**Desktop glue dispenser with two work tables**

**Who needs it**
- Assembly shops that seal lamps and control boxes with one-part silicone. They run the machine all day and repair it themselves.
- One person reloads one table while the machine glues on the other.

**Work**
- Bead area on each table: 180 × 130 mm. Part and fixture: up to 70 mm high.
- Payload: 6 kg on each table, 3 kg on the head.
- Speed: 500 mm/s level, 300 mm/s up and down.
- The bead repeats within 0.1 mm, and within 0.5 mm after the glue valve has been taken off and cleaned.
- No drip or thread when a bead ends.

**Must fit**
- Fixtures: M4 screws on a 40 mm grid, four rows of five; 6 mm dowels on 60 × 133 mm.
- Luer-lock needles (ISO 80369-7) that stand up to 25 mm below their lock.
- Silicone packs of 2600 ml: 120 mm across, 276 mm high, 20 mm neck, own plunger; fed at up to 6 bar.
- Shop air of 0.4 to 0.6 MPa in 8 mm tube; 220 V mains, about 200 W in normal running.
- Our teaching pendant, with a 9-pin plug.

**Limits**
- On the bench: 850 wide, 800 deep, 700 mm high, without plugs and hoses; 65 kg.
- Everything together, without glue: 80 kg.
- Indoors, with dust and glue drips. The silicone cures in moist air.

**Safety and upkeep**
- When the stop button is pressed or the mains fails, the drives lose power, the head stays up and the glue shuts off.
- Packs are changed without tools, and worn parts and motors with hand tools.

**Making it**
- 300 a year, by a small builder of bench automation.
- No moulds or casting patterns for this run; two fitters build each machine with hand tools.

## Design

## What has to move, and how hard

Two tables side by side need an X stroke that spans both, a Y stroke that brings each table from the loader to the needle, and a lift that clears a 70 mm part. I choose 500, 360 and 100 mm.

I want full speed within 0.1 s, so 5 m/s² level and 3 m/s² for the lift. Moving masses are estimates.

| Axis | Mass with payload | Force needed | Motor's force at top speed |
|---|---|---|---|
| Each Y | 1.3 + 6 kg | 7.3 × 5 = 37 N | 70 N |
| X | 5.8 + 3 kg | 8.8 × 5 = 44 N | 65 N |
| Z | 1.8 + 3 kg | 47 N weight + 14 N = 61 N | 75 N |

What is left is for friction and the rotors' own inertia.

## Choices that shape the machine

| Question | Chosen | Alternative | Why it loses |
|---|---|---|---|
| What moves front to back? | The tables, under a fixed gantry | A travelling gantry | Beam and columns add some 13 kg: (13 + 8.8) × 5 = 109 N, above a Y motor's 70 N |
| Drive | Toothed belt, 60 mm a turn: 500 rpm at 500 mm/s | Ball screw of 10 mm lead | 3000 rpm, where a stepper on 24 V has little torque left |
| Holding the head | Spring-applied brake | Balance spring | The load varies from about 18 to 47 N, so a spring alone can't hold it still |
| Place of the pack | Tank on a cart | Pack on the head | 2.6 litres of silicone and a pressure tank exceed the 3 kg payload |

## One belt drive, four times

All slides use NEMA 23 steppers, 20-tooth HTD 3M pulleys and 15 mm belts. The pulley's working radius is 60 / 2π = 9.55 mm, so the 2.0 N·m Y motors pull 209 N at rest and the 1.2 N·m X and Z motors 126 N. At 6400 microsteps a turn, one step is 0.009 mm.

The idler stands on a slotted bracket that a jack screw draws back. A wedge jaw clamps one strand to each saddle. Its screws pull it up a 20° ramp, which presses it into the teeth.

Each table runs on two 12 mm rails, because loads stand up to 100 mm off its centre. X and Z have one 15 mm rail each, with two blocks. The Z brake holds 1 N·m / 9.55 mm = 105 N against 47 N.

## A gantry that mustn't sway

The beam is a closed box, 109 × 69 mm, with 5 and 6 mm walls. Against upright loads the plain box has a second moment of about 2.8 million mm⁴, so 90 N in the middle of 660 mm bends it about 0.003 mm. The X motor lies inside it, behind a hatch. Stiffness will depend on the joints, so dowels and M6 screws hold the columns to the base and the beam to the columns. Sway and twist at the needle have yet to be measured.

The X saddle reaches over and under a fixed front cover, which keeps drips off rail and belt. A rib on the beam keeps fingers from the belt.

## Ending a bead cleanly

A 20 mm air piston pushes a 6 mm spool down 9 mm to open. At 0.4 MPa it gives 126 N, against about 33 N from the compressed spring. On the way up, the spool's land enters the lower seal and travels another 2.5 mm. That draws back 28.3 × 2.5 = 71 mm³ of glue. A screw trims this to 28 mm³, and its shoulder stops it there, so the valve shuts at every setting.

Without current, the solenoid valve feeds the closing side.

## Pressing 2600 ml out of its pack

Air in the tank presses on the pack's own plunger. A follower on a 32 mm cylinder helps it along, but at 0.4 MPa adds at most 322 N / 10,568 mm² = 0.03 MPa. An O-ring round the pack's neck parts glue from air.

The barrel is thinnest behind its lid thread, at 2.4 mm: 0.6 × 70 / 2.4 = 18 MPa. The lid is lifted by 0.6 × 16,500 mm² = 9.9 kN, carried by three turns of M150 × 4. Its O-ring seals sideways and leaves its seat within the first turn, while the thread still holds.

## What the pieces are made of

Extrusion suits 300 machines without moulds: the section brings arms, ribs and screw ports, and milling is left for seats and holes. Left and right members share a section.

| Pieces | Material | Process and what it asks |
|---|---|---|
| Side members, columns, beam, beds, saddles, slider, housing, motor box, Y and Z covers, console | 6063-T6 | Extruded: constant section, rounded corners, 0.5 mm stock on milled seats |
| Cross members | 6063-T6 | Sawn bar, left bare to earth the frame |
| Tables, tool plate, Z caps, air block | 6061-T6 | Milled from plate in few set-ups |
| Deck, beam cover, hatch | 5052 | Laser cut flat |
| Tray; rear panel | Galvanised steel; DC01 | Laser cut; clinched studs |
| Valve cylinder and cap | 6061-T6 | Milled from square bar |
| Chamber, spool, piston, nozzle | 303 stainless | Bored or turned; washable |
| Spool's guide bush | Phosphor bronze | Turned in one chucking, so spigots and bore run true |
| Tank | 6061-T6 | Turned; barrel welded to bottom |
| Follower, pack retainer, grip | Acetal | Turned |
| Cart | S235 | Laser-cut deck, square tube, welded |

Motors, guides, belts, brake, the other pneumatics, castors and all electrics but the controller board are bought.

## Leads, air and the stop circuit

The stop button's contact feeds the driver relay, the solenoid valve and the brake. Opening it does what a power cut does. The X motor's lead climbs the right column. The three Z leads climb the left one and run through a cable chain of 45 mm radius. The glue hose and valve tubes hang outside, tied to the cart's post.

## Building and repairing it

1. Join console, cross members and side members; fit the tray from below and wire it from above; close with the deck.
2. Build the Y slides, then columns and beam, then the Z head.
3. Plug in at the rear, close the panel, screw the valve's bracket to the tool plate, and pin on the valve.
4. Screw the tank to its cart, both welded beforehand, load a pack, connect and purge.

For a new pack, the operator draws the follower back, shuts and vents the air, pulls two tubes and gives the lid five turns by hand. With the front cover slid out and the belt slipped off its pulley, the X motor comes out through its hatch. A new X belt means taking off the head, the cover and the saddle.

## Check against the brief

| Target | Verdict |
|---|---|
| Bead area | Met: the needle covers each table except a 2 mm strip at its outer edge; the bead area ends 10 mm from the edge |
| 70 mm parts, 25 mm needle | Met: 80 mm under the Z housing, 81 mm under the raised needle |
| Fixture holes, needles, packs, air, pendant | Met: M4 on 40 mm, 4 × 5; 6 mm holes on 60 × 133 mm; ISO 80369-7 lock; 140 mm bore for the pack, with 1 mm above it; 8 mm air port; 9-pin socket, whose wiring must be matched to the pendant's |
| Reloading one table while the other is glued | Missed: the loader isn't guarded from the head |
| Speed with full payloads | To be tested; Z has least to spare, 75 − 61 = 14 N, and its friction must be worked out |
| Repeat within 0.1 mm | To be tested |
| Within 0.5 mm after cleaning | To be tested: with 0.04 mm of play in the pinned joint, a 25 mm needle's tip can shift 0.04 + 0.08 × 76 / 24 = 0.29 mm from one end of the play to the other. With the bead's own 0.1 mm, still to be tested, that makes 0.39 mm. This leaves 0.11 mm for the nozzle and needle, which are unscrewed for cleaning and may not seat quite as before. Two M3 screws of its own keep the valve's bracket on the tool plate, because a second parted joint would double the shift to 0.59 mm |
| No drip or thread | To be tested with each silicone |
| 6 bar feed | To be tested by a pressure test; the barrel's 18 MPa compares with a yield of 240 MPa, and 0.6 × 70 / 6 = 7 MPa beside the weld with some 110 MPa |
| 850 × 800 × 700 mm | To be tested with screen and light curtains; without them 755 × 696 × 589, with the chain's loop at the right end of travel |
| 65 and 80 kg | To be tested: estimates are 58 and 72 kg, without the screen, light curtains and head's spring |
| 200 W running | To be tested; if all drivers peak, 9 A × 24 V = 216 W, plus the supply's own loss |
| Stop and power cut | Met at rest: the stop contact cuts drives and glue valve, and the brake holds 105 / 47 = 2.2 times the load. Open: the drop from 300 mm/s until the brake bites, to be measured, and the single unmonitored relay, whose performance level (ISO 13849-1) must be worked out |
| Dust, drips, moisture | To be tested; covers shed drips, and the hose is lined |
| Packs without tools, repairs with hand tools | Repairs: met, as motors, guides, belts and valve come off by screws and clips. Packs: to be tested, as the force that turns the lid isn't known yet |
| All-day running | To be tested: heat of the motors, wear of belts and valve seals |
| No moulds, built with hand tools | Moulds: met, no made piece is moulded or cast. Hand tools: only if clinched and welded pieces reach the fitters ready |

Weak spots, all still open:
- The steppers have no encoders, so lost steps go unnoticed until the next homing; each part's cycle must begin with one.
- A broken Z belt drops the head, because the brake sits on the motor. Besides the brake, a constant-force spring from Z housing to slider must pull up with some 55 N, since the full 47 N is an estimate, and be renewed within its rated strokes; it lifts an empty head with 55 − 18 = 37 N, which motor and brake can hold. Its size, its life and its place beside belt and brake have still to be worked out.
- A 25 mm needle can reach 19 mm below the table's top, so its length is set in the controller, which stops the tip above the table. A wrong entry can still drive it in, so a sensor for the tip must be added.
- There is no guard between loader and head. A fixed screen must shield the head and part the tables, and a light curtain before each table must stop it, then cut its drive and keep the head from moving over it while someone reaches in. A hand may shift the table, so it must home before its next bead; the curtains' distance depends on the stopping time, still to be measured, and only 800 − 696 = 104 mm of depth is left.
- The hoses as drawn suit a cart on the machine's own level. For one on the floor they are cut longer by the bench's height, and the valve's two tubes, which run to the cart and back, by twice that.
- The cart is tall and should tip at about 20° with a full pack, still to be tested; if it tips too easily, its castors must stand wider.
- Some leads share a plug type and are checked at the first run. On the controller, drive, brake, stop relay and solenoid valve leads have keyed plugs that fit only their own sockets, as a swap during a repair could move the wrong axis, let the head fall, or keep the drives live or the glue valve open after a stop. The bought drivers' sockets are all alike, so the leads there are numbered and each axis is tried slowly after a repair.
- Twelve extrusion dies are many for 300 machines; the X saddle uses only 36 m a year. This isn't costed, and must be before they are ordered.

To the buyer: the model that follows still lacks the head's spring, the sensor for the needle's tip and the screen with its light curtains. No machine should reach a shop before these are fitted and tested, and the keyed plugs tried in each other's sockets.

design.py (build123d, millimetres) builds the pieces and their assembly, and ends with product, the parts list, where each made piece names the folder of its shop programs. Its other words: bodies: what moves as one, the first standing still; joins: how the copies of a body hold; joints: a tree, each at 0 in the pose drawn; stops: copies that meet at the end of a range; couples: gears, screws, belts and cables; springs: their two ends; cables: drawn only; order: each copy with the way it comes from, and how far; show: about six seconds of the product at work; carries: the load of its use; yearly: how many are made in a year; spec: the ratings, loads, sizes and flows of such a product; drives: what moves each axis; tools: tool points with their payload. Part 1 of 5:

FILE: design.py
"""Twin-table desktop glue dispenser, with its silicone tank on a cart."""

import math
from collections import defaultdict
from functools import cache

from build123d import *


X, Y, Z = Vector(1, 0, 0), Vector(0, 1, 0), Vector(0, 0, 1)

# Screws and pins
PITCH = {3: 0.5, 4: 0.7, 5: 0.8, 6: 1, 8: 1.25, 10: 1.5}
CLEAR = {3: 3.4, 4: 4.5, 5: 5.5, 6: 6.6, 8: 9}
SPOTFACE = {3: 6, 4: 7.5, 5: 10, 6: 11}
G_EIGHTH, G_QUARTER = (9.73, 0.907), (13.16, 1.337)  # ISO 228 pipe threads: diameter, pitch
DOWEL_D, DOWEL_L, DOWEL_SEAT = 4, 12, 3.98  # ISO 2338 m6, pressed in pairs into undersize reamed holes
DOWEL_SLIP, DOWEL_SLOT = 4.04, 2  # the piece that slips over a pair has a hole and a slot, with 0.02 of play after anodising
LEAD_IN = 0.3
DEBURR, EDGE_BREAK = 0.3, 0.5  # chamfers on the cut edges that a hand meets

# Base
BASE_W, BASE_D, BASE_Z, DECK_Z = 660, 612, 20, 120
DECK_T, SHEET_T, REAR_T = 8, 2, 3
SIDE_W, SIDE_H, LEDGE = 30, DECK_Z - BASE_Z, 4
SIDE_OUTER_WALL, SIDE_INNER_WALL, SIDE_FOOT, SIDE_WEB = 8, 6, 14, 8
T_SLOT_W, T_SLOT_LIP = 8.5, 2.5
DECK_W = BASE_W - 2 * (SIDE_W - LEDGE) - 0.6
CROSS_L, CROSS_T, CROSS_H, CROSS_YS = BASE_W - 2 * SIDE_W, 20, 40, (10, 290, 480)
CROSS_Z = DECK_Z - DECK_T - CROSS_H
CROSS_SCREW_ZS = (8, 25)
FOOT_D, FOOT_YS, TRAY_Z, TRAY_SCREW_YS = 30, (40, 572), BASE_Z - SHEET_T, (90, 230, 380, 520)
SIDE_X = (BASE_W - SIDE_W) / 2
REAR_TOP = 134
REAR_SCREW_ZS = (SIDE_FOOT / 2, SIDE_H - DECK_T - SIDE_WEB / 2)
SIDE_CABLE_D, SIDE_CABLE_Z = 22, 48

# Console
CHEEK_T, CONSOLE_WALL, CONSOLE_WEB = 3, 3, 5
CONSOLE_L = BASE_W - 2 * CHEEK_T
CONSOLE_FLAT, CONSOLE_NOSE, CONSOLE_RECESS, CONSOLE_LIP_Z, CONSOLE_SLOPE = 18, 74, 57, 75, 23
CONSOLE_NOSE_Z = DECK_Z - (CONSOLE_NOSE - CONSOLE_FLAT) * math.tan(math.radians(CONSOLE_SLOPE))
CONSOLE_SCREW_XS, CONSOLE_SCREW_Z = (-280, -90, 70, 280), 88
CHEEK_SCREWS = [(-6, 114), (-68, 81), (-6, 26)]
TRAY_FRONT, TRAY_FRONT_XS = -12, (-150, 0, 150)
BUTTON_HOLE, BUTTON_PITCH, BUTTON_DOWN = 19.2, 50, 25
ROCKER_AT, ROCKER_HOLE, OPENING_R = (241, 34), (28, 16), 2.2
PENDANT_AT, PENDANT_HOLE, PENDANT_SCREWS = (-238, 35), (19, 11), 25  # D-sub 9

# Gantry
COLUMN_W, COLUMN_D, COLUMN_Y, COLUMN_TOP = 35, 110, 498, 474
COLUMN_H = COLUMN_TOP - BASE_Z
COLUMN_WALL, COLUMN_END_WALL = 6, 13
COLUMN_GROOVE_AT, COLUMN_GROOVE = 15, (4, 2.5)
COLUMN_MID = COLUMN_Y + COLUMN_D / 2
COLUMN_SCREWS = [(COLUMN_MID + dy, z) for dy in (-26, 26) for z in (25, 72)]
COLUMN_DOWELS = [(COLUMN_MID, z) for z in (22, 75)]
CAP_SCREWS = [(COLUMN_W - 8, 8), (COLUMN_W - 8, COLUMN_D - 8)]
BEAM_COVER_Z, BEAM_COVER_H, BEAM_COVER_T = 382, 80, 3
BEAM_COVER_SCREWS = [(BASE_W / 2 + COLUMN_W - 5, z) for z in (403, 434)]

# Belt drive, the same on all four slides. In a slide's own frame x runs toward the motor and z stands on the face that carries the drive.
MOTOR_W, MOTOR_HOLES, MOTOR_PILOT, SHAFT_D, SHAFT_L, SHAFT_FLAT = 56.4, 47.14, 38.1, 8, 24, 3.5  # NEMA 23
LONG_MOTOR, SHORT_MOTOR, MOTOR_PLUG = 76, 56, (6, 10)  # the plug's height, and its distance from the motor's back
TEETH, TOOTH_PITCH, PULLEY_D, FLANGE_D = 20, 3, 18.34, 24  # HTD 3M
BELT_W, BELT_Z, BELT_BACK = 15, 6, 10.4
WHEEL_Z, WHEEL_H, WHEEL_FLANGE = 5, 17, 0.8
IDLER_BORE, IDLER_HUB, IDLER_BEARING = 5, 7.4, 13  # a toothed idler on two 695ZZ
PIN_SEAT, PIN_PRESS, PIN_HEAD, PIN_COLLAR, PIN_TOP, CLIP_GROOVE = 8, 0.04, (13, 1.5), 7.4, 24, (4, 0.75)  # DIN 6799 4
PIN_SUNK = 0.2  # its head lies so far inside the bracket, which thus seats on its own face
BRACKET_T, BRACKET_BACK, BRACKET_FRONT, BRACKET_H, BRACKET_W, BRACKET_NECK = 4, 19, 12, 22, 44, 22
BRACKET_SCREWS, BRACKET_SLIDE = [(4, -16), (4, 16)], 4
LUG_AT, LUG_T, LUG_W, LUG_H, LUG_SCREW, JACK_Z = -27, 8, 26, 19, 8, 14
JAW_L, JAW_BACK, JAW_TOP, JAW_GROOVE, JAW_SCREWS = 30, 1.5, 20.7, (2, 1.1), [(-9, 4.8), (9, 4.8)]
JAW_WEDGE, JAW_TAKE_UP, JAW_BITE, JAW_HOLE, JAW_SPOTFACE = 20, 1, 0.1, 3.8, 6.5  # the holes leave the jaw room to move toward the belt
JAW_ROOF = JAW_TOP + JAW_TAKE_UP
RAMP_BACK, STIRRUP_FRONT, STIRRUP_SCREWS = -7, 14, [(-9, -3), (9, -3)]
SENSOR_SCREWS, SENSOR_TAIL, SENSOR_LEAD_Z, SENSOR_SIDE = [(7, -3.5), (7, 3.5)], 15, 7.5, -21
FLAG_T, FLAG_W, FLAG_FOOT, FLAG_DROP, FLAG_SCREWS = 1, 20, 14, 20.5, [(10, -5), (10, 5)]
BUFFER_D, BUFFER_L, OVERRUN, LEAD_HOLE, KEY_HOLE = 10, 15, 5, 7, 7
STOP_SIZE, STOP_AXIS, STOP_SCREWS = (26, 9, 14), 9, (12, 21.5)  # the block that carries a buffer
WEB_T, SEAT_Z, SEAT_STOCK, RAIL_OFFSET = 6, 3, 0.5, 35.5  # X and Z
BIG_RAIL_W, BIG_RAIL_PITCH, BIG_BLOCK_H, BIG_BLOCK_HOLES, BIG_BLOCK_AT = 15, 60, 28, 26, 31.5  # HGR15 and HGH15CA
SHOULDER = (3, 1.5)  # the rail's datum edge
SADDLE_Z, SADDLE_T = SEAT_Z + BIG_BLOCK_H, 8

# Y slides
Y_CENTRE, Y_FRONT, Y_TRAVEL, Y_POSE = 152, 107, 360, (207, 107)
Y_COVER_W, Y_COVER_TOP, Y_COVER_T, Y_BEAD = 120, 28, 2, (8, 10)
Y_START, Y_END = SHEET_T, 607
Y_BED_W, Y_FLOOR, Y_SEAT, Y_TROUGH, Y_BOSS = 118, 2.5, 5, 20, (42, 50, 8)
Y_BED_PORT, Y_COVER_PORT = (46, 4), (56, 22.5)
Y_IDLER, Y_MOTOR, Y_SENSOR, Y_LEAD = 38, 572, (529, -26), (566, -37.8)
Y_RAIL_W, Y_RAIL_PITCH, Y_RAIL_AT, Y_BLOCK_H, Y_BLOCK_HOLES, Y_BLOCK_AT = 12, 25, 27, 13, 20, 23  # MGN12H
Y_SADDLE_L, Y_SADDLE_TOP, Y_STEP, Y_WING, Y_EAR = 90, 25.3, (41.5, 49), (10, 17), (61, 72)
Y_SADDLE_Z = Y_SEAT + Y_BLOCK_H
Y_RAIL_L, Y_RAIL_MID = 475, Y_FRONT + Y_TRAVEL / 2
Y_BED_SCREWS = [(u, v) for u in (60, 220, 390, 550) for v in (-54.5, 54.5)]
Y_BED_DOWELS = [(100, 53), (500, 53)]
Y_STOPS = {s: Y_RAIL_MID + s * (Y_TRAVEL / 2 + OVERRUN + Y_SADDLE_L / 2 + BUFFER_L) for s in (-1, 1)}  # behind each buffer the saddle has 6 mm or more to run
Y_STOP_SCREWS = [(u + s * du, Y_BED_PORT[0]) for s, u in Y_STOPS.items() for du in STOP_SCREWS]
Y_FLAG_FOOT, Y_FLAG_W, Y_FLAG_REACH, Y_FLAG_DROP, Y_FLAG_SCREWS = 21.5, 7, 17, 10, (9.5, 17.5)
DECK_SCREW_XS = [s * Y_CENTRE + dx for s in (-1, 1) for dx in (-35, 35)]  # under the beds
DECK_WINDOW = (86, 62)
TABLE_W, TABLE_D, TABLE_T, TABLE_TOP, TABLE_R, TABLE_GRID = 200, 150, 8, 44, 5, 40
TABLE_SCREWS = [(u, v) for u in (-30, 30) for v in (-66.5, 66.5)]
TABLE_PINS, TABLE_PIN_D = [(u, v) for u in (-66.5, 66.5) for v in (-30, 30)], 6

# X slide
X_TRAVEL, X_POSE = 500, -178
X_FACE_Y, X_BELT_Z, X_IDLER, X_MOTOR, X_SENSOR, X_FLAG = 539, 409, -289.5, 298.5, -240, 20
BEAM_BOTTOM, BEAM_TOP, BEAM_BACK = -44, COLUMN_TOP - X_BELT_Z, X_FACE_Y - COLUMN_Y - COLUMN_D
BEAM_WALL, BEAM_LIP = 5, (3, 38)
BEAM_GUARD = (-32.5, -29.5, 30)  # a rib that keeps fingers from the belt
BEAM_GROOVES = (31, 16, 1, -20, -33, -51)
BEAM_PORTS, BEAM_BOSS = [(v, w) for v in (-37, 54) for w in (-15, -45)], 14
BEAM_DOWELS = [(-37, -5), (RAIL_OFFSET, -1.5)]
BEAM_CABLE_AT, BEAM_CABLE_D, BEAM_OUTLET_X, BEAM_OUTLET_D = (42, -30), 16, -312, 14
HATCH_X, HATCH_W, HATCH_R, HATCH_LAP = 246, 59.5, 6, 12  # behind the X motor
HATCH_SCREWS = [(u, v) for u in (HATCH_X, BASE_W / 2 - 10) for v in (-36, 36)]
X_SADDLE_L, X_ARMS, X_ARM_L, X_ARM_TOP = 120, ((-36, -28), (54, 61)), 96, 48
X_RAIL_L = 650

# Z slide
Z_TRAVEL, Z_LOW, Z_POSE = 100, 336, 378  # heights of the slider's middle
Z_W, Z_WALL, Z_FRONT, Z_BOTTOM, Z_TOP, Z_CAP_T = 98, 6, 55, 249, 584, 3
Z_FACE_Y = X_FACE_Y - X_ARM_TOP - WEB_T
Z_BELT, Z_IDLER, Z_MOTOR, Z_SENSOR, Z_FLAG = -14, 288, 549, 489, 43
Z_RAIL = Z_BELT + RAIL_OFFSET
Z_SLIDER_L, Z_ARM, Z_FOOT, Z_FOOT_TOP = 134, (38.7, 42.3), 53, 65
Z_RAIL_L, Z_RAIL_MID = 250, Z_LOW + Z_TRAVEL / 2
Z_STOP, Z_BUFFER_V = Z_LOW + Z_TRAVEL + OVERRUN + Z_SLIDER_L / 2 + BUFFER_L, -34  # the lower buffer rides on the slider
Z_MOUNT_SIDE = 38
Z_COVER_W, Z_COVER_FLAT, Z_COVER_T, Z_COVER_FALL, Z_COVER_SCREW = 76, 58, 2, 3, (4, 14.5)
Z_TONGUE = (44, 10, 8)  # on the caps, behind the cover
Z_SCREW_SIDE, Z_SCREW_WS, BOX_SCREW_WS = 46, (42, 8), (-17, -53)
BOX_BOTTOM, BOX_BACK, BOX_WALL, BOX_LEAD = 502, -66, 3, (Z_MOTOR, 34, 14)
TOOL_W, TOOL_H, TOOL_T, TOOL_TOP, TOOL_R = 110, 200, 8, 67, 4
TOOL_SCREWS = [(35 * k - 52.5, v) for k in range(4) for v in (-46.5, 46.5)]
BRAKE_Z, BRAKE_D, BRAKE_L, BRAKE_FLANGE, BRAKE_SHAFT_L = 25, 48, 20, 4, 45  # 1 N m holds 105 N; slider, valve and payload weigh 47 N
BRAKE_HUB, BRAKE_DISC, BRAKE_LEAD_Z, BRAKE_LEAD_AT = (14, 14), (36, 3), 13, (565, 37.5)
PILLAR_FLATS, PILLAR_STUD, PILLAR_TAP = 6, 10, 8

# Cable chain
CHAIN_W, CHAIN_H, CHAIN_PITCH, CHAIN_R, CHAIN_WALL, CHAIN_Y = 48, 21, 20, 45, 4, 582
CHAIN_START, CHAIN_BEND, CHAIN_END, CHAIN_MOUNT = -324, 120, -196, 36
CHAIN_LOW = COLUMN_TOP + CHAIN_H / 2
CHAIN_TOP = COLUMN_TOP + CHAIN_H + 2 * CHAIN_R
CHAIN_FOOT_SCREWS = [(-295, CHAIN_Y + dy) for dy in (-15, 15)]
CHAIN_BRACKET_X, CHAIN_BRACKET_W, CHAIN_BRACKET_L, CHAIN_BRACKET_H, CHAIN_BRACKET_T = -181, 38, 55, 26, 3
CHAIN_BRACKET_SCREWS, CHAIN_HEAD_SCREWS, CHAIN_HEAD_T = (19, 9), (-12, 12), 7

# Suck-back valve; its heights count from the top of the glue chamber
VALVE_Z, VALVE_STANDOFF, VALVE_STROKE = 293, 12, 9
CHAMBER_W, CHAMBER_H, CYLINDER_W, CYLINDER_H, VALVE_CAP_H, VALVE_CORNER = 28, 41, 32, 48, 10, 1.5
TIE_AT, TIE_HOLE, TIE_SINK, VALVE_SCREWS, VALVE_BRACKET_H = 10.5, 4.2, 3.2, [(-8, -10.5), (8, -10.5)], 36
VALVE_DOWELS, VALVE_DOWEL_L = [(0, -6), (0, -30)], 20
VALVE_BRACKET_SCREWS, VALVE_BRACKET_SINK = [(-8, -24), (8, -24)], 6  # their heads lie under the chamber
INLET_Z, INLET_BORE, AIR_PORT_ZS = -22, 5, (22, 53)
SPOOL_D, SPOOL_BORE, SPOOL_WAIST, SPOOL_HEAD, SPOOL_LEAD, GLUE_BORE = 6, 6.3, (3, -12, -24.5), -34, 1, 8
SEAL_D, SEAL_H, SEAL_POCKET, SEAL_Z, NOZZLE_THREAD = 10, 4, 4.5, -32, (12, 1, 7.5)
NOZZLE_GLAND, GLAND_LEAD, GLAND_ANGLE = 12.3, 1, 20  # ISO 3601-2 lead-in: its mouth is wider than the O-ring on the nozzle
BUSH_D, BUSH_PLAY, BUSH_BORE, BUSH_DOWN, BUSH_UP, BUSH_GROOVE, WEEP_D, WEEP_Z = 14, 0.04, 6.05, 3, 5, 12, 1.5, 2
BUSH_DRAIN = (WEEP_Z - 1, WEEP_Z + 1)
AIR_BORE, SPRING_BORE, CYLINDER_FLOOR, ROD_GLAND, CAP_GLAND = 20, 16, 10, (8.5, 1.9), (23.8, 1.15)
PISTON_Z, PISTON_H, PISTON_PLAY, PISTON_GROOVE, CAP_SPIGOT, CAP_DUCT = 37, 8, 0.1, (17, 2.4), 2, (8, 2.5)
VALVE_SPRING = {"wire": 1.2, "outer": 13, "active_coils": 7, "free_length": 39, "fitted_length": PISTON_Z - CYLINDER_FLOOR}
NOZZLE_D, NOZZLE_FLATS, NOZZLE_FLAT_L, NOZZLE_END, NOZZLE_TIP = 14, 13, 10, -62, -81
LUER_CONE, LUER_COLLAR, LUER_BORE = (4.45, 4, 7.5), (10, 8, 2.1), 2.5  # ISO 80369-7 male Luer lock: the 6 % cone stands 2.1 out of its threaded collar
KNOB_D, KNOB_Z, KNOB_H, KNOB_STEM, KNOB_NUT, KNOB_TRAVEL = 10, 70, 10, 8, 5, 1.5
VALVE_Y = Z_FACE_Y - Z_FOOT_TOP - TOOL_T - VALVE_STANDOFF - CHAMBER_W / 2

# Electrics, on the tray and the rear panel
SUPPLY_AT, SUPPLY_SCREWS = (217, 178), [(dx, dy) for dx in (-25, 25) for dy in (-75, 75)]
DRIVER_XS, DRIVER_Y, DRIVER_SCREWS = {"Z": -245, "Y1": -100, "Y2": 45, "X": 190}, 399, [(0, -56), (0, 56)]
RELAY_AT, RELAY_SCREWS = (95, 120), [(0, -22), (0, 22)]
TERMINALS_AT, TERMINAL_SCREWS = (60, 545), [(-40, 0), (40, 0)]  # its fuses are changed with the rear panel off
SOLENOID_AT, SOLENOID_SCREWS, SOLENOID_PORTS, SOLENOID_PORT_Z = (-40, 590), [(-36, 0), (36, 0)], (-18, 0, 18), 18
VENT_AT, VENT_SIZE, VENT_GRID = (0, 60), (40, 5), (12, 14)
EARTH_AT, FRONT_EARTH_X, CROSS_EARTH_Z, CONSOLE_EARTH_Z = (255, 545), 200, 10, 25.5
REAR_EARTHS = {"inlet": (220, 90), "frame": (200, 90), "tray": (180, 90)}
FAN_AT, FAN_HOLES, INLET_AT, INLET_HOLE, INLET_SCREWS = (60, 70), 50, (250, 62), (28, 34), 36  # IEC 60320 C14
BOARD_AT, BOARD_W, BOARD_D, BOARD_T, BOARD_STANDOFF = (-95, 180), 150, 100, 1.6, 10
BOARD_HOLES, BOARD_HOLE_D = [(x, y) for x in (-70, 0, 70) for y in (-45, 45)], 3.2
BOARD_PLUGS = {**{name: (x, 43) for name, x in zip((f"{axis} {what}" for axis in DRIVER_XS for what in ("drive", "home")), (-57, -43, -27, -13, 13, 27, 43, 57))},
               **{name: (x, -43) for name, x in zip(("pendant", "Y1 start", "Y2 start", "reset", "stop", "purge"), (-56, -36, -16, 16, 36, 56))},
               "supply": (68, -26), "relay": (68, -7), "solenoid": (68, 4), "brake": (68, 15), "fan": (68, 26)}

# Cart and tank; places count from the tank's axis
TANK_AT, CART_Z = (-512, 176), 75
CART_W, CART_FRONT, CART_BACK, CART_T = 272, -124, 266, 5
CASTORS, CASTOR_NUT, CASTOR_WHEEL, CASTOR_TRAIL = [(sx * 110, y) for sx in (-1, 1) for y in (-90, 225)], 10.5, 50, -14
TUBE_W, TUBE_WALL, TUBE_R, POST_X, POST_Y, HANDLE_TOP = 20, 1.5, 2, 122, 252, 700
RING_X, RING_Z, RING_W, RING_REACH, RING_HOLE, RING_T, RING_BEVEL = 102, 551, 50, 22, 28, 4, 3
MANIFOLD_AT, MANIFOLD_SCREWS, MANIFOLD_PORT_Z = (-50, 170), [(-8, -9), (8, 9)], 7.5
SHUT_OFF_AT, SHUT_OFF_SCREWS, SHUT_OFF_SIZE, SHUT_OFF_L = (-108, MANIFOLD_AT[1]), [(0, -14), (0, 14)], (20, 18, 20), 52
TIE_ZS, TIE_SIZE = (200, 250), (4.8, 1.2)  # on the left post
BARREL_D, BARREL_BORE, BOTTOM_H, BOTTOM_SPIGOT = 152, 140, 24, 8
BOTTOM_SCREWS = [(sx * 40, sy * 40) for sx in (-1, 1) for sy in (-1, 1)]
OUTLET_Z, OUTLET_BORE, SUMP_D, SUMP_DEPTH, SOCKET_D, SOCKET_DEPTH = 12, 8, 10, 25, 20.3, 14
SOCKET_GLAND = (23.2, 2.7, 4)  # diameter, width, and depth under the mouth
LID_D, LID_RIM, LID_TOP, LID_FLAT = 192, 28, 450, 93
LID_HUB, LID_RECESS = (166, 7), 25
LID_H = LID_RIM + LID_HUB[1]
LID_THREAD, LID_THREAD_L, THREAD_RELIEF, BARREL_NOSE = (150, 4), 12, 6, (145, 7.5)
LID_TURNS = 5  # until the lid is free
LID_GLAND, NOSE_GLAND = (149.6, 3.5, 20), (29.2, 1.55)  # diameter, width, and height above the mouth; diameter and depth
BARREL_L = LID_TOP - LID_H + LID_RECESS - CART_Z - BOTTOM_H
NOSE_THREAD, NOSE_L, ROD_THREAD, ROD_THREAD_L, ROD_NUT, FEED_STROKE = (24, 2), 14, (10, 1.25), 28, 6, 250  # MAL32 cylinder
REGULATOR_AT, RELIEF_AT, VENT_COCK_AT, GRIP_AT = (45, 7), (3, -48), (3, 48), (-82, -3)
GRIP_PROFILE = [(13, 0), (12.5, 35), (9.5, 68), (5, 74), (4.5, 95), (3, 97)]
PACK_D, PACK_BORE, PACK_H, PACK_NECK, PACK_WALL, PACK_FILL, PLUNGER_H = 120, 116, 276, 20, 2, 246, 25  # 2600 ml pack
FOLLOWER_Z, FOLLOWER_H, FOLLOWER_D, FOLLOWER_LEAD, FOLLOWER_TAP = 385, 32, 110, 2, 23  # drawn back, it stands 2 above the pack's rim
RETAINER_D, RETAINER_BORE, RETAINER_GAP, RETAINER_SEAT = 139.2, 113, 1, 15
RETAINER_SCREWS = [tuple(Vector(63, 0).rotate(Axis.Z, turn))[:2] for turn in (0, 120, 240)]
BLOCK_Y, BLOCK_Z, BLOCK_SIZE = 3, 388, (24, 62, 64)
BLOCK_SCREWS, BLOCK_PIPE_ZS, BLOCK_DUCT_X = [(-15, 52), (15, 52)], (11, 25), 9
FINGER_AT, FINGER_SIZE, PIPE_D, PIPE_L, PIPE_STUD = (-25, 12), (24, 10, 17), 8, 38, 9


# ---------------------------------------------------------------- features

def facing(point, out):
    """A place at point whose z points along out."""
    return Plane(origin=point, z_dir=out).location


def on(spots, x=None, y=None, z=None):
    """Points from pairs: the coordinate that is given is the same for all."""
    return [(x, a, b) if x is not None else (a, y, b) if y is not None else (a, b, z) for a, b in spots]


def moved(spots, da=0, db=0):
    return [(a + da, b + db) for a, b in spots]


def square(side):
    return [(a * side / 2, b * side / 2) for a in (-1, 1) for b in (-1, 1)]


def row(count, pitch, middle=0):
    return [middle + pitch * (k - (count - 1) / 2) for k in range(count)]


def patch(a0, a1, b0, b1, mode=Mode.ADD, radius=0):
    """A rectangle in the open sketch, from corner to corner."""
    with Locations(((a0 + a1) / 2, (b0 + b1) / 2)):
        if radius:
            RectangleRounded(abs(a1 - a0), abs(b1 - b0), radius, mode=mode)
        else:
            Rectangle(abs(a1 - a0), abs(b1 - b0), mode=mode)


def soften(sketch, radius=0.5):
    """Rounds every corner between two straight edges, as an extrusion die needs."""
    straight = sketch.edges().filter_by(GeomType.LINE)
    fillet([v for v in sketch.vertices() if sum(any(v.is_same(end) for end in e.vertices()) for e in straight) == 2], radius)


def slab(x0, x1, y0, y1, z0, z1, mode=Mode.ADD):
    """A box on the open part, from corner to corner."""
    with Locations(((x0 + x1) / 2, (y0 + y1) / 2, (z0 + z1) / 2)):
        Box(abs(x1 - x0), abs(y1 - y0), abs(z1 - z0), mode=mode)


def boss(points, out, d, height, sides=0):
    """Round bosses that stand on points; with sides, polygons of d across the flats."""
    if sides:
        with BuildSketch(*[Plane(facing(p, out)) for p in points]) as outline:
            RegularPolygon(d / 2, sides, major_radius=False)
        extrude(outline.sketch, height, dir=out)
    else:
        with Locations(*[facing(p, out) for p in points]):
            Cylinder(d / 2, height, align=(Align.CENTER, Align.CENTER, Align.MIN))


def spin(profile, mode=Mode.ADD, at=Location()):
    """Revolves a closed profile of (radius, height) about z."""
    with BuildSketch(Plane.XZ) as half:
        Polygon(*profile, align=None)
    revolve(half.sketch.moved(at), Axis.Z.located(at), mode=mode)


def drilled(points, out, d, depth):
    with Locations(*[facing(p, out) for p in points]):
        Cylinder(d / 2, depth, align=(Align.CENTER, Align.CENTER, Align.MAX), mode=Mode.SUBTRACT)


def coned(points, out, top, bottom):
    with Locations(*[facing(p, out) for p in points]):
        Cone(bottom / 2, top / 2, (top - bottom) / 2, align=(Align.CENTER, Align.CENTER, Align.MAX), mode=Mode.SUBTRACT)


def tapered(points, out, d, length, angle):
    """A slim lead-in at the mouth of a bore, for a seal."""
    with Locations(*[facing(p, out) for p in points]):
        Cone(d / 2, d / 2 + length * math.tan(math.radians(angle)), length, align=(Align.CENTER, Align.CENTER, Align.MAX), mode=Mode.SUBTRACT)


def pointed(points, out, d, depth):
    """The cone that a twist drill leaves under a hole."""
    with Locations(*[facing(p, out) * Pos(0, 0, -depth) for p in points]):
        Cone(0, d / 2, 0.3 * d, align=(Align.CENTER, Align.CENTER, Align.MAX), mode=Mode.SUBTRACT)


def tapped(points, out, m, depth, blind=False, pitch=None):
    """Threads at their major diameter; a blind one has two and a half pitches of core hole under it."""
    drilled(points, out, m, depth)
    if blind:
        pitch = pitch or PITCH[m]
        drilled(points, out, round(m - pitch, 1), depth + 2.5 * pitch)


def reamed(points, out, d, depth, blind=False):
    """A hole with a lead-in; under a blind one the drill runs on for a millimetre."""
    drilled(points, out, d, depth)
    if blind:
        drilled(points, out, round(d - 0.2, 1), depth + 1)
    coned(points, out, d + 2 * LEAD_IN, d)


def dowel_holes(points, out, depth, blind=False):
    """What slips over a pair of dowels: a hole, and a slot that points at it."""
    reamed(points[:1], out, DOWEL_SLIP, depth, blind)
    with BuildSketch(Plane(points[1], Vector(*points[1]) - Vector(*points[0]), out)) as slot:
        SlotCenterToCenter(DOWEL_SLOT, DOWEL_SLIP)
    extrude(slot.sketch, depth, dir=-out, mode=Mode.SUBTRACT)


def counterbored(points, out, m, depth, sink):
    drilled(points, out, CLEAR[m], depth)
    drilled(points, out, SPOTFACE[m], sink)


def countersunk(points, out, m, depth):
    drilled(points, out, CLEAR[m], depth)
    coned(points, out, 2.24 * m, CLEAR[m])


def folded(t, foot, height, width):
    """A strip with one square bend of inner radius t: the foot lies along +x, the upright stands at x = 0."""
    with BuildSketch(Plane.XZ) as side:
        Polygon((0, 0), (foot, 0), (foot, t), (t, t), (t, height), (0, height), align=None)
        fillet(side.vertices().sort_by_distance((0, 0, 0))[0], 2 * t)
        fillet(side.vertices().sort_by_distance((t, t, 0))[0], t)
    extrude(side.sketch, width / 2, both=True)


def mirrored(part, plane):
    with BuildPart() as other:
        add(part)
        mirror(about=plane, mode=Mode.REPLACE)
    return other.part


# Hole patterns that a drive leaves in the face that carries it
def motor_holes(u, v=0):
    return moved(square(MOTOR_HOLES), u, v)


def lug_holes(u, v=0):
    return [(u + LUG_AT, v - LUG_SCREW), (u + LUG_AT, v + LUG_SCREW)]


def tensioner_holes(u, v=0):
    return moved(BRACKET_SCREWS, u, v) + lug_holes(u, v)


def big_rail_holes(length, middle, v):
    return [(u, v) for u in row(int((length - 20) // BIG_RAIL_PITCH) + 1, BIG_RAIL_PITCH, middle)]


def big_block_holes(v):
    return [p for u in (-BIG_BLOCK_AT, BIG_BLOCK_AT) for p in moved(square(BIG_BLOCK_HOLES), u, v)]


def flag_holes(u, v=0):
    return [(u + across, v + SENSOR_SIDE - FLAG_T / 2 + along) for along, across in FLAG_SCREWS]


def lead_hole(sensor, v):
    return sensor + SENSOR_TAIL + 10, v + SENSOR_SIDE


def ramp(z):
    """Where the jaw's slanted back, and the ramp that it slides up, lie at a height."""
    return JAW_BACK + (z - JAW_TOP) * math.tan(math.radians(JAW_WEDGE))


def jaw_holes(v, top, sink):
    drilled(on(moved(JAW_SCREWS, 0, v), z=top), Z, JAW_HOLE, top - JAW_ROOF)
    drilled(on(moved(JAW_SCREWS, 0, v), z=top), Z, JAW_SPOTFACE, sink)


def rail_rib(v):
    """The rib that an X or Z rail's seat is milled from, with its datum shoulder, in the open sketch."""
    patch(v - BIG_RAIL_W / 2 - 0.5, v + BIG_RAIL_W / 2 + SHOULDER[0], -1, SEAT_Z + SEAT_STOCK)
    patch(v + BIG_RAIL_W / 2 - SEAT_STOCK, v + BIG_RAIL_W / 2 + SHOULDER[0], -1, SEAT_Z + SHOULDER[1])


def rail_seat(v):
    """From the seat's open edge to its shoulder, beside a belt that runs at v."""
    return v + RAIL_OFFSET - BIG_RAIL_W / 2 - 1, v + RAIL_OFFSET + BIG_RAIL_W / 2


def drive_face(u0, u1, v, idler, motor, sensor, rail_holes):
    """Mills the rail seat of X or Z and drills what its drive is screwed to."""
    slab(u0, u1, *rail_seat(v), SEAT_Z, SEAT_Z + 3, Mode.SUBTRACT)
    tapped(on(rail_holes, z=SEAT_Z), Z, 4, SEAT_Z + WEB_T)
    tapped(on(tensioner_holes(idler, v), z=0), Z, 4, WEB_T)
    tapped(on(moved(SENSOR_SCREWS, sensor, v + SENSOR_SIDE), z=0), Z, 3, WEB_T)
    drilled([(*lead_hole(sensor, v), 0)], Z, LEAD_HOLE, WEB_T)
    drilled(on(motor_holes(motor, v), z=0), Z, CLEAR[4], WEB_T)
    drilled([(motor, v, 0)], Z, MOTOR_PILOT + 0.1, WEB_T)


# ---------------------------------------------------------------- base

SIDE_CROSS_HOLES = [(y, CROSS_Z - BASE_Z + z) for y in CROSS_YS for z in CROSS_SCREW_ZS]


def side_section():
    """The right side member, whose outer face is x = 0: a T-slot on top and a ledge for the deck."""
    with BuildSketch(Plane.XZ) as s:
        patch(-SIDE_W, 0, 0, SIDE_H, radius=1)
        patch(-SIDE_W, LEDGE - SIDE_W, SIDE_H - DECK_T, SIDE_H, Mode.SUBTRACT)
        patch(-(SIDE_W + T_SLOT_W) / 2, -(SIDE_W - T_SLOT_W) / 2, SIDE_H - DECK_T, SIDE_H, Mode.SUBTRACT)
        patch(SIDE_OUTER_WALL - SIDE_W, -SIDE_OUTER_WALL, SIDE_H - DECK_T, SIDE_H - T_SLOT_LIP, Mode.SUBTRACT)
        patch(SIDE_INNER_WALL - SIDE_W, -SIDE_OUTER_WALL, SIDE_FOOT, SIDE_H - DECK_T - SIDE_WEB, Mode.SUBTRACT, 1)
        soften(s, 0.4)
    return s.sketch


@cache
def make_right_side_member():
    with BuildPart() as member:
        extrude(side_section(), BASE_D, dir=Y)
        counterbored(on(SIDE_CROSS_HOLES, x=0), X, 6, SIDE_W, SIDE_OUTER_WALL + 2)
        tapped(on(COLUMN_SCREWS, x=0), X, 6, SIDE_OUTER_WALL)
        reamed(on(COLUMN_DOWELS, x=0), X, DOWEL_SEAT, SIDE_OUTER_WALL)
        drilled([(0, COLUMN_MID, SIDE_CABLE_Z)], X, SIDE_CABLE_D, SIDE_W)
        tapped([(-SIDE_W / 2, y, 0) for y in FOOT_YS], -Z, 8, SIDE_FOOT)
        tapped([(-SIDE_W / 2, y, 0) for y in TRAY_SCREW_YS], -Z, 4, SIDE_FOOT)
        tapped([(-SIDE_W / 2, BASE_D, z) for z in REAR_SCREW_ZS], Y, 4, 10, blind=True)
    return member.part


def make_left_side_member():
    return mirrored(make_right_side_member(), Plane.YZ)


def make_cross_member():
    with BuildPart() as bar:
        Box(CROSS_L, CROSS_T, CROSS_H, align=(Align.CENTER, Align.CENTER, Align.MIN))
        for side in (-1, 1):
            tapped([(side * CROSS_L / 2, 0, z) for z in CROSS_SCREW_ZS], side * X, 6, 13, blind=True)
        tapped([(x, 0, CROSS_H) for x in DECK_SCREW_XS], Z, 5, 14, blind=True)
        drilled([(x, CROSS_T / 2, CONSOLE_SCREW_Z - CROSS_Z) for x in CONSOLE_SCREW_XS], Y, CLEAR[5], CROSS_T)
        tapped([(FRONT_EARTH_X, CROSS_T / 2, CROSS_EARTH_Z)], Y, 4, 8, blind=True)
    return bar.part


def under_beds(spots):
    """Places of a Y slide's own frame, on the deck, for both slides."""
    return [(side * Y_CENTRE - v, u) for side in (-1, 1) for u, v in spots]


DECK_SCREWS = [(x, y) for x in DECK_SCREW_XS for y in CROSS_YS]


def make_deck():
    with BuildPart() as deck:
        with BuildSketch():
            patch(-DECK_W / 2, DECK_W / 2, 0, BASE_D, radius=1)
            with Locations(*under_beds([(Y_MOTOR, 0)])):
                RectangleRounded(*DECK_WINDOW, 4, mode=Mode.SUBTRACT)
        extrude(amount=DECK_T)
        chamfer(deck.edges().group_by(Axis.Z)[-1], DEBURR)
        countersunk(on(DECK_SCREWS, z=DECK_T), Z, 5, DECK_T)
        tapped(on(under_beds(Y_BED_SCREWS + tensioner_holes(Y_IDLER)), z=DECK_T), Z, 4, DECK_T)
        reamed(on(under_beds(Y_BED_DOWELS), z=DECK_T), Z, DOWEL_SEAT, DECK_T)
    return deck.part


CONSOLE_OUTLINE = [(0, DECK_Z), (-CONSOLE_FLAT, DECK_Z), (-CONSOLE_NOSE, CONSOLE_NOSE_Z), (-CONSOLE_NOSE, CONSOLE_LIP_Z),
                   (-CONSOLE_RECESS, CONSOLE_LIP_Z), (-CONSOLE_RECESS, BASE_Z), (0, BASE_Z)]
SLOPE_OUT = Vector(0, -math.sin(math.radians(CONSOLE_SLOPE)), math.cos(math.radians(CONSOLE_SLOPE)))
BUTTON_XS = {"Y1 start": -Y_CENTRE, **{name: Y_CENTRE + BUTTON_PITCH * (k - 1) for k, name in enumerate(("Y2 start", "reset", "stop", "purge"))}}
BUTTONS = {name: Vector(x, -CONSOLE_FLAT, DECK_Z) + X.cross(SLOPE_OUT) * BUTTON_DOWN for name, x in BUTTON_XS.items()}
PENDANT_HOLES = [(PENDANT_AT[0] + s * PENDANT_SCREWS / 2, PENDANT_AT[1]) for s in (-1, 1)]


def console_outline(inset=0):
    """The console seen from its end, or the room inside its walls."""
    with BuildSketch() as s:
        Polygon(*CONSOLE_OUTLINE, align=None)
        if inset:
            offset(amount=-inset, kind=Kind.INTERSECTION)
        for corner, radius in zip(CONSOLE_OUTLINE[1:6], (10, 5, 4, 1 + 2 * inset, 4)):
            fillet(s.vertices().sort_by_distance((*corner, 0))[0], radius - inset)
    return s.sketch


def console_section():
    with BuildSketch(Plane.YZ) as s:
        add(console_outline())
        add(console_outline(CONSOLE_WALL), mode=Mode.SUBTRACT)
        patch(-CONSOLE_WALL, 0, BASE_Z + 1, CONSOLE_SCREW_Z, Mode.SUBTRACT)
        patch(-CONSOLE_WEB, 0, CONSOLE_SCREW_Z - 10, DECK_Z)
        for y, z in CHEEK_SCREWS:  # screw bosses
            patch(y - 4.5, y + 4.5, z - 4.5, z + 4.5)
        patch(TRAY_FRONT, 0, BASE_Z, CHEEK_SCREWS[2][1] + 4.5)
        soften(s)
    return s.sketch


def make_console():
    with BuildPart() as console:
        extrude(console_section(), CONSOLE_L / 2, both=True)
        drilled(BUTTONS.values(), SLOPE_OUT, BUTTON_HOLE, CONSOLE_WALL + 1)
        with BuildSketch(Plane.XZ.offset(CONSOLE_RECESS)):
            with Locations(ROCKER_AT):
                RectangleRounded(*ROCKER_HOLE, OPENING_R)
            with Locations(PENDANT_AT):
                RectangleRounded(*PENDANT_HOLE, OPENING_R)
        extrude(amount=-CONSOLE_WALL - 1, mode=Mode.SUBTRACT)
        tapped(on(PENDANT_HOLES, y=-CONSOLE_RECESS), -Y, 3, CONSOLE_WALL)
        tapped([(x, 0, CONSOLE_SCREW_Z) for x in CONSOLE_SCREW_XS], Y, 5, CONSOLE_WEB)
        tapped([(FRONT_EARTH_X, 0, CONSOLE_EARTH_Z)], Y, 4, 8, blind=True)
        tapped([(x, TRAY_FRONT / 2, BASE_Z) for x in TRAY_FRONT_XS], -Z, 4, 11)
        for side in (-1, 1):
            tapped(on(CHEEK_SCREWS, x=side * CONSOLE_L / 2), side * X, 3, 8, blind=True)
    return console.part


def make_console_cheek():
    with BuildPart() as cheek:
        extrude(console_outline(), CHEEK_T)
        drilled(on(CHEEK_SCREWS, z=CHEEK_T), Z, CLEAR[3], CHEEK_T)
    return cheek.part


TRAY_SCREWS = [(s * SIDE_X, y) for s in (-1, 1) for y in TRAY_SCREW_YS] + [(x, TRAY_FRONT / 2) for x in TRAY_FRONT_XS]
FEET = [(s * SIDE_X, y) for s in (-1, 1) for y in FOOT_YS]
TRAY_NUTS = [p for x in DRIVER_XS.values() for p in moved(DRIVER_SCREWS, x, DRIVER_Y)] + moved(RELAY_SCREWS, *RELAY_AT) + moved(TERMINAL_SCREWS, *TERMINALS_AT) + moved(SOLENOID_SCREWS, *SOLENOID_AT)
STANDOFF_HOLE, STUD_HOLE, CLINCH_HOLE = 4.2, 4, 5.4  # self-clinching M3 standoff, M4 stud and M4 nut


def make_tray():
    """The base's floor, which carries the electrics and comes off between the feet."""
    with BuildPart() as tray:
        with BuildSketch():
            patch(-BASE_W / 2, BASE_W / 2, TRAY_FRONT, BASE_D, radius=2)
            with Locations(VENT_AT), GridLocations(VENT_GRID[0], 0, VENT_GRID[1], 1):
                SlotOverall(*VENT_SIZE, rotation=90, mode=Mode.SUBTRACT)
            with Locations(*[(math.copysign(BASE_W / 2, x), y) for x, y in FEET]):
                SlotCenterToCenter(SIDE_W, FOOT_D + 2, mode=Mode.SUBTRACT)
        extrude(amount=SHEET_T)
        chamfer(tray.edges().filter_by(Plane.XY), DEBURR)
        drilled(on(TRAY_SCREWS + moved(SUPPLY_SCREWS, *SUPPLY_AT), z=SHEET_T), Z, CLEAR[4], SHEET_T)
        drilled(on(moved(BOARD_HOLES, *BOARD_AT), z=SHEET_T), Z, STANDOFF_HOLE, SHEET_T)
        drilled([(*EARTH_AT, SHEET_T)], Z, STUD_HOLE, SHEET_T)
        drilled(on(TRAY_NUTS, z=SHEET_T), Z, CLINCH_HOLE, SHEET_T)
    return tray.part


REAR_SCREWS = [(s * SIDE_X, BASE_Z + z) for s in (-1, 1) for z in REAR_SCREW_ZS]
INLET_HOLES = [(INLET_AT[0] + s * INLET_SCREWS / 2, INLET_AT[1]) for s in (-1, 1)]


def make_rear_panel():
    """Stands a little above the deck, and is left bare round its earth studs."""
    with BuildPart() as panel:
        with BuildSketch():
            patch(-BASE_W / 2, BASE_W / 2, TRAY_Z, REAR_TOP, radius=2)
            with Locations(INLET_AT):
                RectangleRounded(*INLET_HOLE, 2, mode=Mode.SUBTRACT)
            for dx in row(7, 7.5):  # fan grille
                with Locations((FAN_AT[0] + dx, FAN_AT[1])):
                    SlotOverall(2 * round(math.sqrt(27 ** 2 - dx ** 2)), 4.5, rotation=90, mode=Mode.SUBTRACT)
        extrude(amount=REAR_T)
        chamfer(panel.edges().filter_by(Plane.XY), DEBURR)
        drilled(on(REAR_SCREWS + moved(square(FAN_HOLES), *FAN_AT), z=REAR_T), Z, CLEAR[4], REAR_T)
        drilled([(SOLENOID_AT[0] + dx, BASE_Z + SOLENOID_PORT_Z, REAR_T) for dx in SOLENOID_PORTS], Z, 15, REAR_T)
        drilled(on(REAR_EARTHS.values(), z=REAR_T), Z, STUD_HOLE, REAR_T)
        tapped(on(INLET_HOLES, z=REAR_T), Z, 3, REAR_T)
    return panel.part


def make_controller_board():
    with BuildPart() as board:
        with BuildSketch():
            Rectangle(BOARD_W, BOARD_D)
            with Locations(*BOARD_HOLES):
                Circle(BOARD_HOLE_D / 2, mode=Mode.SUBTRACT)
        extrude(amount=BOARD_T)
    return board.part


# ---------------------------------------------------------------- gantry

def beam_on_column(spots):
    """Places of the beam's section, on a column's inner face."""
    return [(X_FACE_Y - w - COLUMN_Y, X_BELT_Z + v - BASE_Z) for v, w in spots]


def column_section():
    """The right column, whose inner face is x = 0."""
    with BuildSketch() as s:
        patch(0, COLUMN_W, 0, COLUMN_D, radius=1)
        patch(COLUMN_WALL, COLUMN_W - COLUMN_WALL, COLUMN_END_WALL, COLUMN_D - COLUMN_END_WALL, Mode.SUBTRACT, 3)
        for y in (COLUMN_GROOVE_AT, COLUMN_D - COLUMN_GROOVE_AT - COLUMN_GROOVE[0]):
            patch(0, COLUMN_GROOVE[1], y, y + COLUMN_GROOVE[0], Mode.SUBTRACT)
        soften(s)
    return s.sketch


COLUMN_BOLTS = moved(COLUMN_SCREWS, -COLUMN_Y) + beam_on_column(BEAM_PORTS)
COLUMN_DOWEL_PAIRS = [on(moved(COLUMN_DOWELS, -COLUMN_Y), x=0), on(beam_on_column(BEAM_DOWELS), x=0)]
X_BUFFER = (20, SADDLE_Z + SADDLE_T / 2)


@cache
def make_right_column():
    with BuildPart() as column:
        extrude(column_section(), COLUMN_H)
        chamfer(column.edges().group_by(Axis.Z)[0], DEBURR)
        counterbored(on(COLUMN_BOLTS, x=COLUMN_W), X, 6, COLUMN_W, COLUMN_WALL + 2)
        for dowel_pair in COLUMN_DOWEL_PAIRS:
            dowel_holes(dowel_pair, -X, COLUMN_WALL)
        drilled([(0, COLUMN_D / 2, SIDE_CABLE_Z)], -X, SIDE_CABLE_D, COLUMN_WALL)
        drilled(on(beam_on_column([BEAM_CABLE_AT]), x=0), -X, BEAM_CABLE_D, COLUMN_WALL)
        tapped(on(beam_on_column([X_BUFFER]), x=0), -X, 4, 8, blind=True)
        tapped([(x - BASE_W / 2, 0, z - BASE_Z) for x, z in BEAM_COVER_SCREWS], -Y, 4, 8, blind=True)
        tapped(on(CAP_SCREWS, z=COLUMN_H), Z, 3, 8, blind=True)
    return column.part


def make_left_column():
    return mirrored(make_right_column(), Plane.YZ)


def make_column_cap():
    with BuildPart() as cap:
        with BuildSketch():
            patch(0, COLUMN_W, 0, COLUMN_D, radius=1)
        extrude(amount=SHEET_T)
        drilled(on(CAP_SCREWS, z=SHEET_T), Z, CLEAR[3], SHEET_T)
    return cap.part


def beam_section():
    """A closed box with four screw ports, a ribbed top and a lip that roofs the slide."""
    with BuildSketch(Plane.YZ) as s:
        patch(BEAM_BOTTOM, BEAM_TOP, BEAM_BACK, 0)
        patch(BEAM_TOP - BEAM_LIP[0], BEAM_TOP, 0, BEAM_LIP[1])
        patch(*BEAM_GUARD[:2], 0, BEAM_GUARD[2])
        patch(BEAM_BOTTOM + BEAM_WALL, BEAM_TOP - BEAM_WALL, BEAM_BACK + BEAM_WALL, -WEB_T, Mode.SUBTRACT)
        for v, w in BEAM_PORTS:
            front = -WEB_T + 1 if w + BEAM_BOSS > -WEB_T else w + BEAM_BOSS / 2
            patch(v - BEAM_BOSS / 2, v + BEAM_BOSS / 2, w - BEAM_BOSS / 2, front)
        rail_rib(RAIL_OFFSET)
        for w in BEAM_GROOVES:
            patch(BEAM_TOP - 1, BEAM_TOP, w - 1, w + 1, Mode.SUBTRACT)
        soften(s, 0.4)
        with Locations(*BEAM_PORTS):
            Circle((6 - PITCH[6]) / 2, mode=Mode.SUBTRACT)
    return s.sketch


X_RAIL_HOLES = big_rail_holes(X_RAIL_L, 0, RAIL_OFFSET)


def make_beam():
    half = BASE_W / 2
    with BuildPart() as beam:
        extrude(beam_section(), half, both=True)
        drive_face(-half, half, 0, X_IDLER, X_MOTOR, X_SENSOR, X_RAIL_HOLES)
        with BuildSketch(Plane.XY.offset(BEAM_BACK)):  # the motor goes in from behind
            patch(HATCH_X, half + 2 * HATCH_R, -HATCH_W / 2, HATCH_W / 2, radius=HATCH_R)
        extrude(amount=BEAM_WALL, mode=Mode.SUBTRACT)
        tapped(on(HATCH_SCREWS, z=BEAM_BACK), -Z, 4, BEAM_WALL)
        drilled([(BEAM_OUTLET_X, BEAM_TOP, BEAM_CABLE_AT[1])], Y, BEAM_OUTLET_D, BEAM_WALL)
        tapped([(x, BEAM_TOP, X_FACE_Y - y) for x, y in CHAIN_FOOT_SCREWS], Y, 4, BEAM_WALL)
        for side in (-1, 1):
            tapped(on(BEAM_PORTS, x=side * half), side * X, 6, 14)
            reamed(on(BEAM_DOWELS, x=side * half), side * X, DOWEL_SEAT, 8.5)
            for cut in (drilled, pointed):
                cut(on(BEAM_DOWELS, x=side * half), side * X, round(DOWEL_SEAT - 0.2, 1), 9)
    return beam.part


def make_motor_hatch():
    with BuildPart() as hatch:
        with BuildSketch():
            patch(HATCH_X - HATCH_LAP, BASE_W / 2, -HATCH_W / 2 - HATCH_LAP, HATCH_W / 2 + HATCH_LAP, radius=3)
        extrude(amount=SHEET_T)
        drilled(on(HATCH_SCREWS, z=SHEET_T), Z, CLEAR[4], SHEET_T)
    return hatch.part


BEAM_COVER_HOLES = [(s * x, z - BEAM_COVER_Z) for s in (-1, 1) for x, z in BEAM_COVER_SCREWS]


def make_beam_cover():
    with BuildPart() as cover:
        with BuildSketch():
            patch(-BASE_W / 2 - COLUMN_W, BASE_W / 2 + COLUMN_W, 0, BEAM_COVER_H, radius=1)
        extrude(amount=BEAM_COVER_T)
        chamfer(cover.edges().filter_by(Plane.XY), DEBURR)
        drilled(on(BEAM_COVER_HOLES, z=BEAM_COVER_T), Z, CLEAR[4], BEAM_COVER_T)
    return cover.part


def x_saddle_section():
    with BuildSketch(Plane.YZ) as s:
        patch(X_ARMS[0][0], X_ARMS[1][1], SADDLE_Z - SEAT_STOCK, SADDLE_Z + SADDLE_T)
        for arm in X_ARMS:
            patch(*arm, SADDLE_Z, X_ARM_TOP + SEAT_STOCK)
        soften(s)
    return s.sketch


Z_MOUNT_SCREWS = [(u, sum(arm) / 2) for arm in X_ARMS for u in (-Z_MOUNT_SIDE, Z_MOUNT_SIDE)]
Z_MOUNT_DOWELS = [(0, sum(arm) / 2) for arm in X_ARMS]
BLOCK_SINK, JAW_SINK, Y_JAW_SINK = 4.3, 3.3, 1.8

def saddle_holes(v, flag):
    """What an X or Z saddle has for its blocks, its stirrup and belt jaw, and its flag."""
    top = SADDLE_Z + SADDLE_T
    counterbored(on(big_block_holes(v + RAIL_OFFSET), z=top), Z, 4, SADDLE_T, BLOCK_SINK)
    counterbored(on(moved(STIRRUP_SCREWS, 0, v), z=top), Z, 3, SADDLE_T, JAW_SINK)
    jaw_holes(v, top, JAW_SINK)
    tapped(on(flag_holes(flag, v), z=top), Z, 3, SADDLE_T)


def make_x_saddle():
    """Its two arms reach over and under the beam's cover and carry the Z housing."""
    half, far = X_SADDLE_L / 2, 100
    with BuildPart() as saddle:
        extrude(x_saddle_section(), half, both=True)
        slab(-far, far, -far, far, 0, SADDLE_Z, Mode.SUBTRACT)
        slab(-far, far, -far, far, X_ARM_TOP, far, Mode.SUBTRACT)
        for side in (-1, 1):
            slab(side * X_ARM_L / 2, side * far, -far, far, SADDLE_Z + SADDLE_T, far, Mode.SUBTRACT)
        saddle_holes(0, X_FLAG)
        tapped(on(Z_MOUNT_SCREWS, z=X_ARM_TOP), Z, 4, 11.5, blind=True)
        reamed(on(Z_MOUNT_DOWELS, z=X_ARM_TOP), Z, DOWEL_SEAT, 8, blind=True)
    return saddle.part


# ---------------------------------------------------------------- Y slides

def y_bed_section():
    with BuildSketch(Plane.YZ) as s:
        patch(0, Y_BED_W / 2, 0, Y_FLOOR)
        patch(Y_TROUGH, Y_BED_W / 2, 0, Y_SEAT)
        patch(Y_TROUGH, Y_BOSS[0], 0, Y_SEAT + SEAT_STOCK)
        patch(Y_RAIL_AT + Y_RAIL_W / 2 - SEAT_STOCK, Y_BOSS[0], 0, Y_SEAT + SHOULDER[1])
        patch(Y_BOSS[0], Y_BOSS[1], 0, Y_BOSS[2])
        mirror(about=Plane.YZ)
        soften(s, 0.2)
    return s.sketch


Y_RAIL_HOLES = row(int(Y_RAIL_L // Y_RAIL_PITCH), Y_RAIL_PITCH)
Y_RAIL_SCREWS = [(Y_RAIL_MID + u, s * Y_RAIL_AT) for s in (-1, 1) for u in Y_RAIL_HOLES[::2]]
Y_BED_PORTS = [(s * Y_BED_PORT[0], Y_BED_PORT[1]) for s in (-1, 1)]
Y_COVER_PORTS = [(s * Y_COVER_PORT[0], Y_COVER_PORT[1]) for s in (-1, 1)]
Y_SEAT_EDGES = (-Y_RAIL_AT - Y_RAIL_W / 2 - 0.4, Y_RAIL_AT + Y_RAIL_W / 2)  # one rail lies against its shoulder, the other is set to it
Y_NOTCH = (Y_IDLER + BRACKET_FRONT + 8.5, BRACKET_W / 2 + 1.5, 3.5)  # the loose tensioner moves rearward until the belt goes over the flanges


def make_y_bed():
    """Two rail seats, a notch in which the tensioner stands on the deck, and the motor's face."""
    with BuildPart() as bed:
        extrude(y_bed_section().moved(Pos(Y_START)), Y_END - Y_START)
        slab(0, Y_END, *Y_SEAT_EDGES, Y_SEAT, Y_BOSS[2], Mode.SUBTRACT)
        with BuildSketch():
            patch(-10, Y_NOTCH[0], -Y_NOTCH[1], Y_NOTCH[1], radius=Y_NOTCH[2])
        extrude(amount=Y_BOSS[2], mode=Mode.SUBTRACT)
        tapped(on(Y_RAIL_SCREWS + moved(SENSOR_SCREWS, *Y_SENSOR), z=Y_SEAT), Z, 3, Y_SEAT)
        countersunk(on(Y_STOP_SCREWS, z=0), -Z, 4, Y_BOSS[2])
        drilled(on(Y_BED_SCREWS + motor_holes(Y_MOTOR), z=Y_SEAT), Z, CLEAR[4], Y_SEAT)
        dowel_holes(on(Y_BED_DOWELS, z=0), -Z, Y_SEAT)
        drilled([(Y_MOTOR, 0, Y_SEAT)], Z, MOTOR_PILOT + 0.1, Y_SEAT)
        drilled([(*Y_LEAD, Y_BOSS[2])], Z, LEAD_HOLE, Y_BOSS[2])
        for u, out in ((Y_START, -X), (Y_END, X)):
            tapped(on(Y_BED_PORTS, x=u), out, 3, 8, blind=True)
    return bed.part


def y_cover_section():
    with BuildSketch(Plane.YZ) as s:
        patch(0, Y_COVER_W / 2, Y_COVER_TOP - Y_COVER_T, Y_COVER_TOP)
        patch(Y_COVER_W / 2 - Y_BEAD[0], Y_COVER_W / 2, Y_COVER_TOP - Y_BEAD[1], Y_COVER_TOP)
        mirror(about=Plane.YZ)
        soften(s, 1)
    return s.sketch


def make_y_cover():
    with BuildPart() as cover:
        extrude(y_cover_section().moved(Pos(Y_START)), Y_END - Y_START)
        for u, out in ((Y_START, -X), (Y_END, X)):
            tapped(on(Y_COVER_PORTS, x=u), out, 3, 8, blind=True)
    return cover.part


def make_y_end_plate():
    with BuildPart() as plate:
        with BuildSketch():
            patch(-Y_COVER_W / 2, Y_COVER_W / 2, 0, Y_COVER_TOP, radius=1)
        extrude(amount=SHEET_T)
        drilled(on(Y_BED_PORTS + Y_COVER_PORTS, z=SHEET_T), Z, CLEAR[3], SHEET_T)
    return plate.part


Y_EAR_TOP, Y_BACKING = TABLE_TOP - TABLE_T, 12.8


def y_saddle_section():
    """It bridges the belt, ducks under the cover's edges and rises beside them; one rib backs the clamped strand, the other is the jaw's ramp."""
    with BuildSketch(Plane.YZ) as s:
        patch(0, Y_STEP[1], JAW_ROOF, Y_SADDLE_TOP)
        patch(Y_BACKING - 0.3, Y_STEP[1], Y_SADDLE_Z - SEAT_STOCK, Y_SADDLE_TOP)
        patch(*Y_STEP, Y_WING[0], Y_SADDLE_TOP)
        patch(Y_STEP[0], Y_EAR[1], *Y_WING)
        patch(*Y_EAR, Y_WING[0], Y_EAR_TOP + SEAT_STOCK)
        mirror(about=Plane.YZ)
        patch(BELT_BACK, Y_BACKING, BELT_Z, Y_SADDLE_TOP)
        Polygon((RAMP_BACK, BELT_Z), (ramp(BELT_Z), BELT_Z), (ramp(JAW_ROOF), JAW_ROOF), (RAMP_BACK, JAW_ROOF), align=None)
        soften(s, 0.4)
    return s.sketch


Y_BLOCKS = [(u, v) for v in (-Y_RAIL_AT, Y_RAIL_AT) for u in (-Y_BLOCK_AT, Y_BLOCK_AT)]
Y_BLOCK_SCREWS = [p for at in Y_BLOCKS for p in moved(square(Y_BLOCK_HOLES), *at)]
Y_BLOCK_SEATS = [(-Y_STEP[0], -Y_BACKING + 1), (Y_BACKING, Y_STEP[0])]
Y_FLAG_AT = (Y_SENSOR[1] + FLAG_T / 2, Y_SADDLE_TOP - Y_FLAG_W / 2)
Y_FLAG_HOLES = [(Y_FLAG_AT[0] - d, Y_FLAG_AT[1]) for d in Y_FLAG_SCREWS]


def make_y_saddle():
    half = Y_SADDLE_L / 2
    with BuildPart() as saddle:
        extrude(y_saddle_section(), half, both=True)
        for seat in Y_BLOCK_SEATS:
            slab(-half, half, *seat, Y_SADDLE_Z - 2, Y_SADDLE_Z, Mode.SUBTRACT)
        slab(-half, half, -Y_EAR[1], Y_EAR[1], Y_EAR_TOP, TABLE_TOP, Mode.SUBTRACT)
        counterbored(on(Y_BLOCK_SCREWS, z=Y_SADDLE_TOP), Z, 3, Y_SADDLE_TOP - Y_SADDLE_Z, BLOCK_SINK)
        jaw_holes(0, Y_SADDLE_TOP, Y_JAW_SINK)
        tapped(on(TABLE_SCREWS, z=Y_EAR_TOP), Z, 5, 11, blind=True)
        tapped(on(Y_FLAG_HOLES, x=half), X, 3, 6.5, blind=True)
    return saddle.part


TABLE_SINK = 5.2
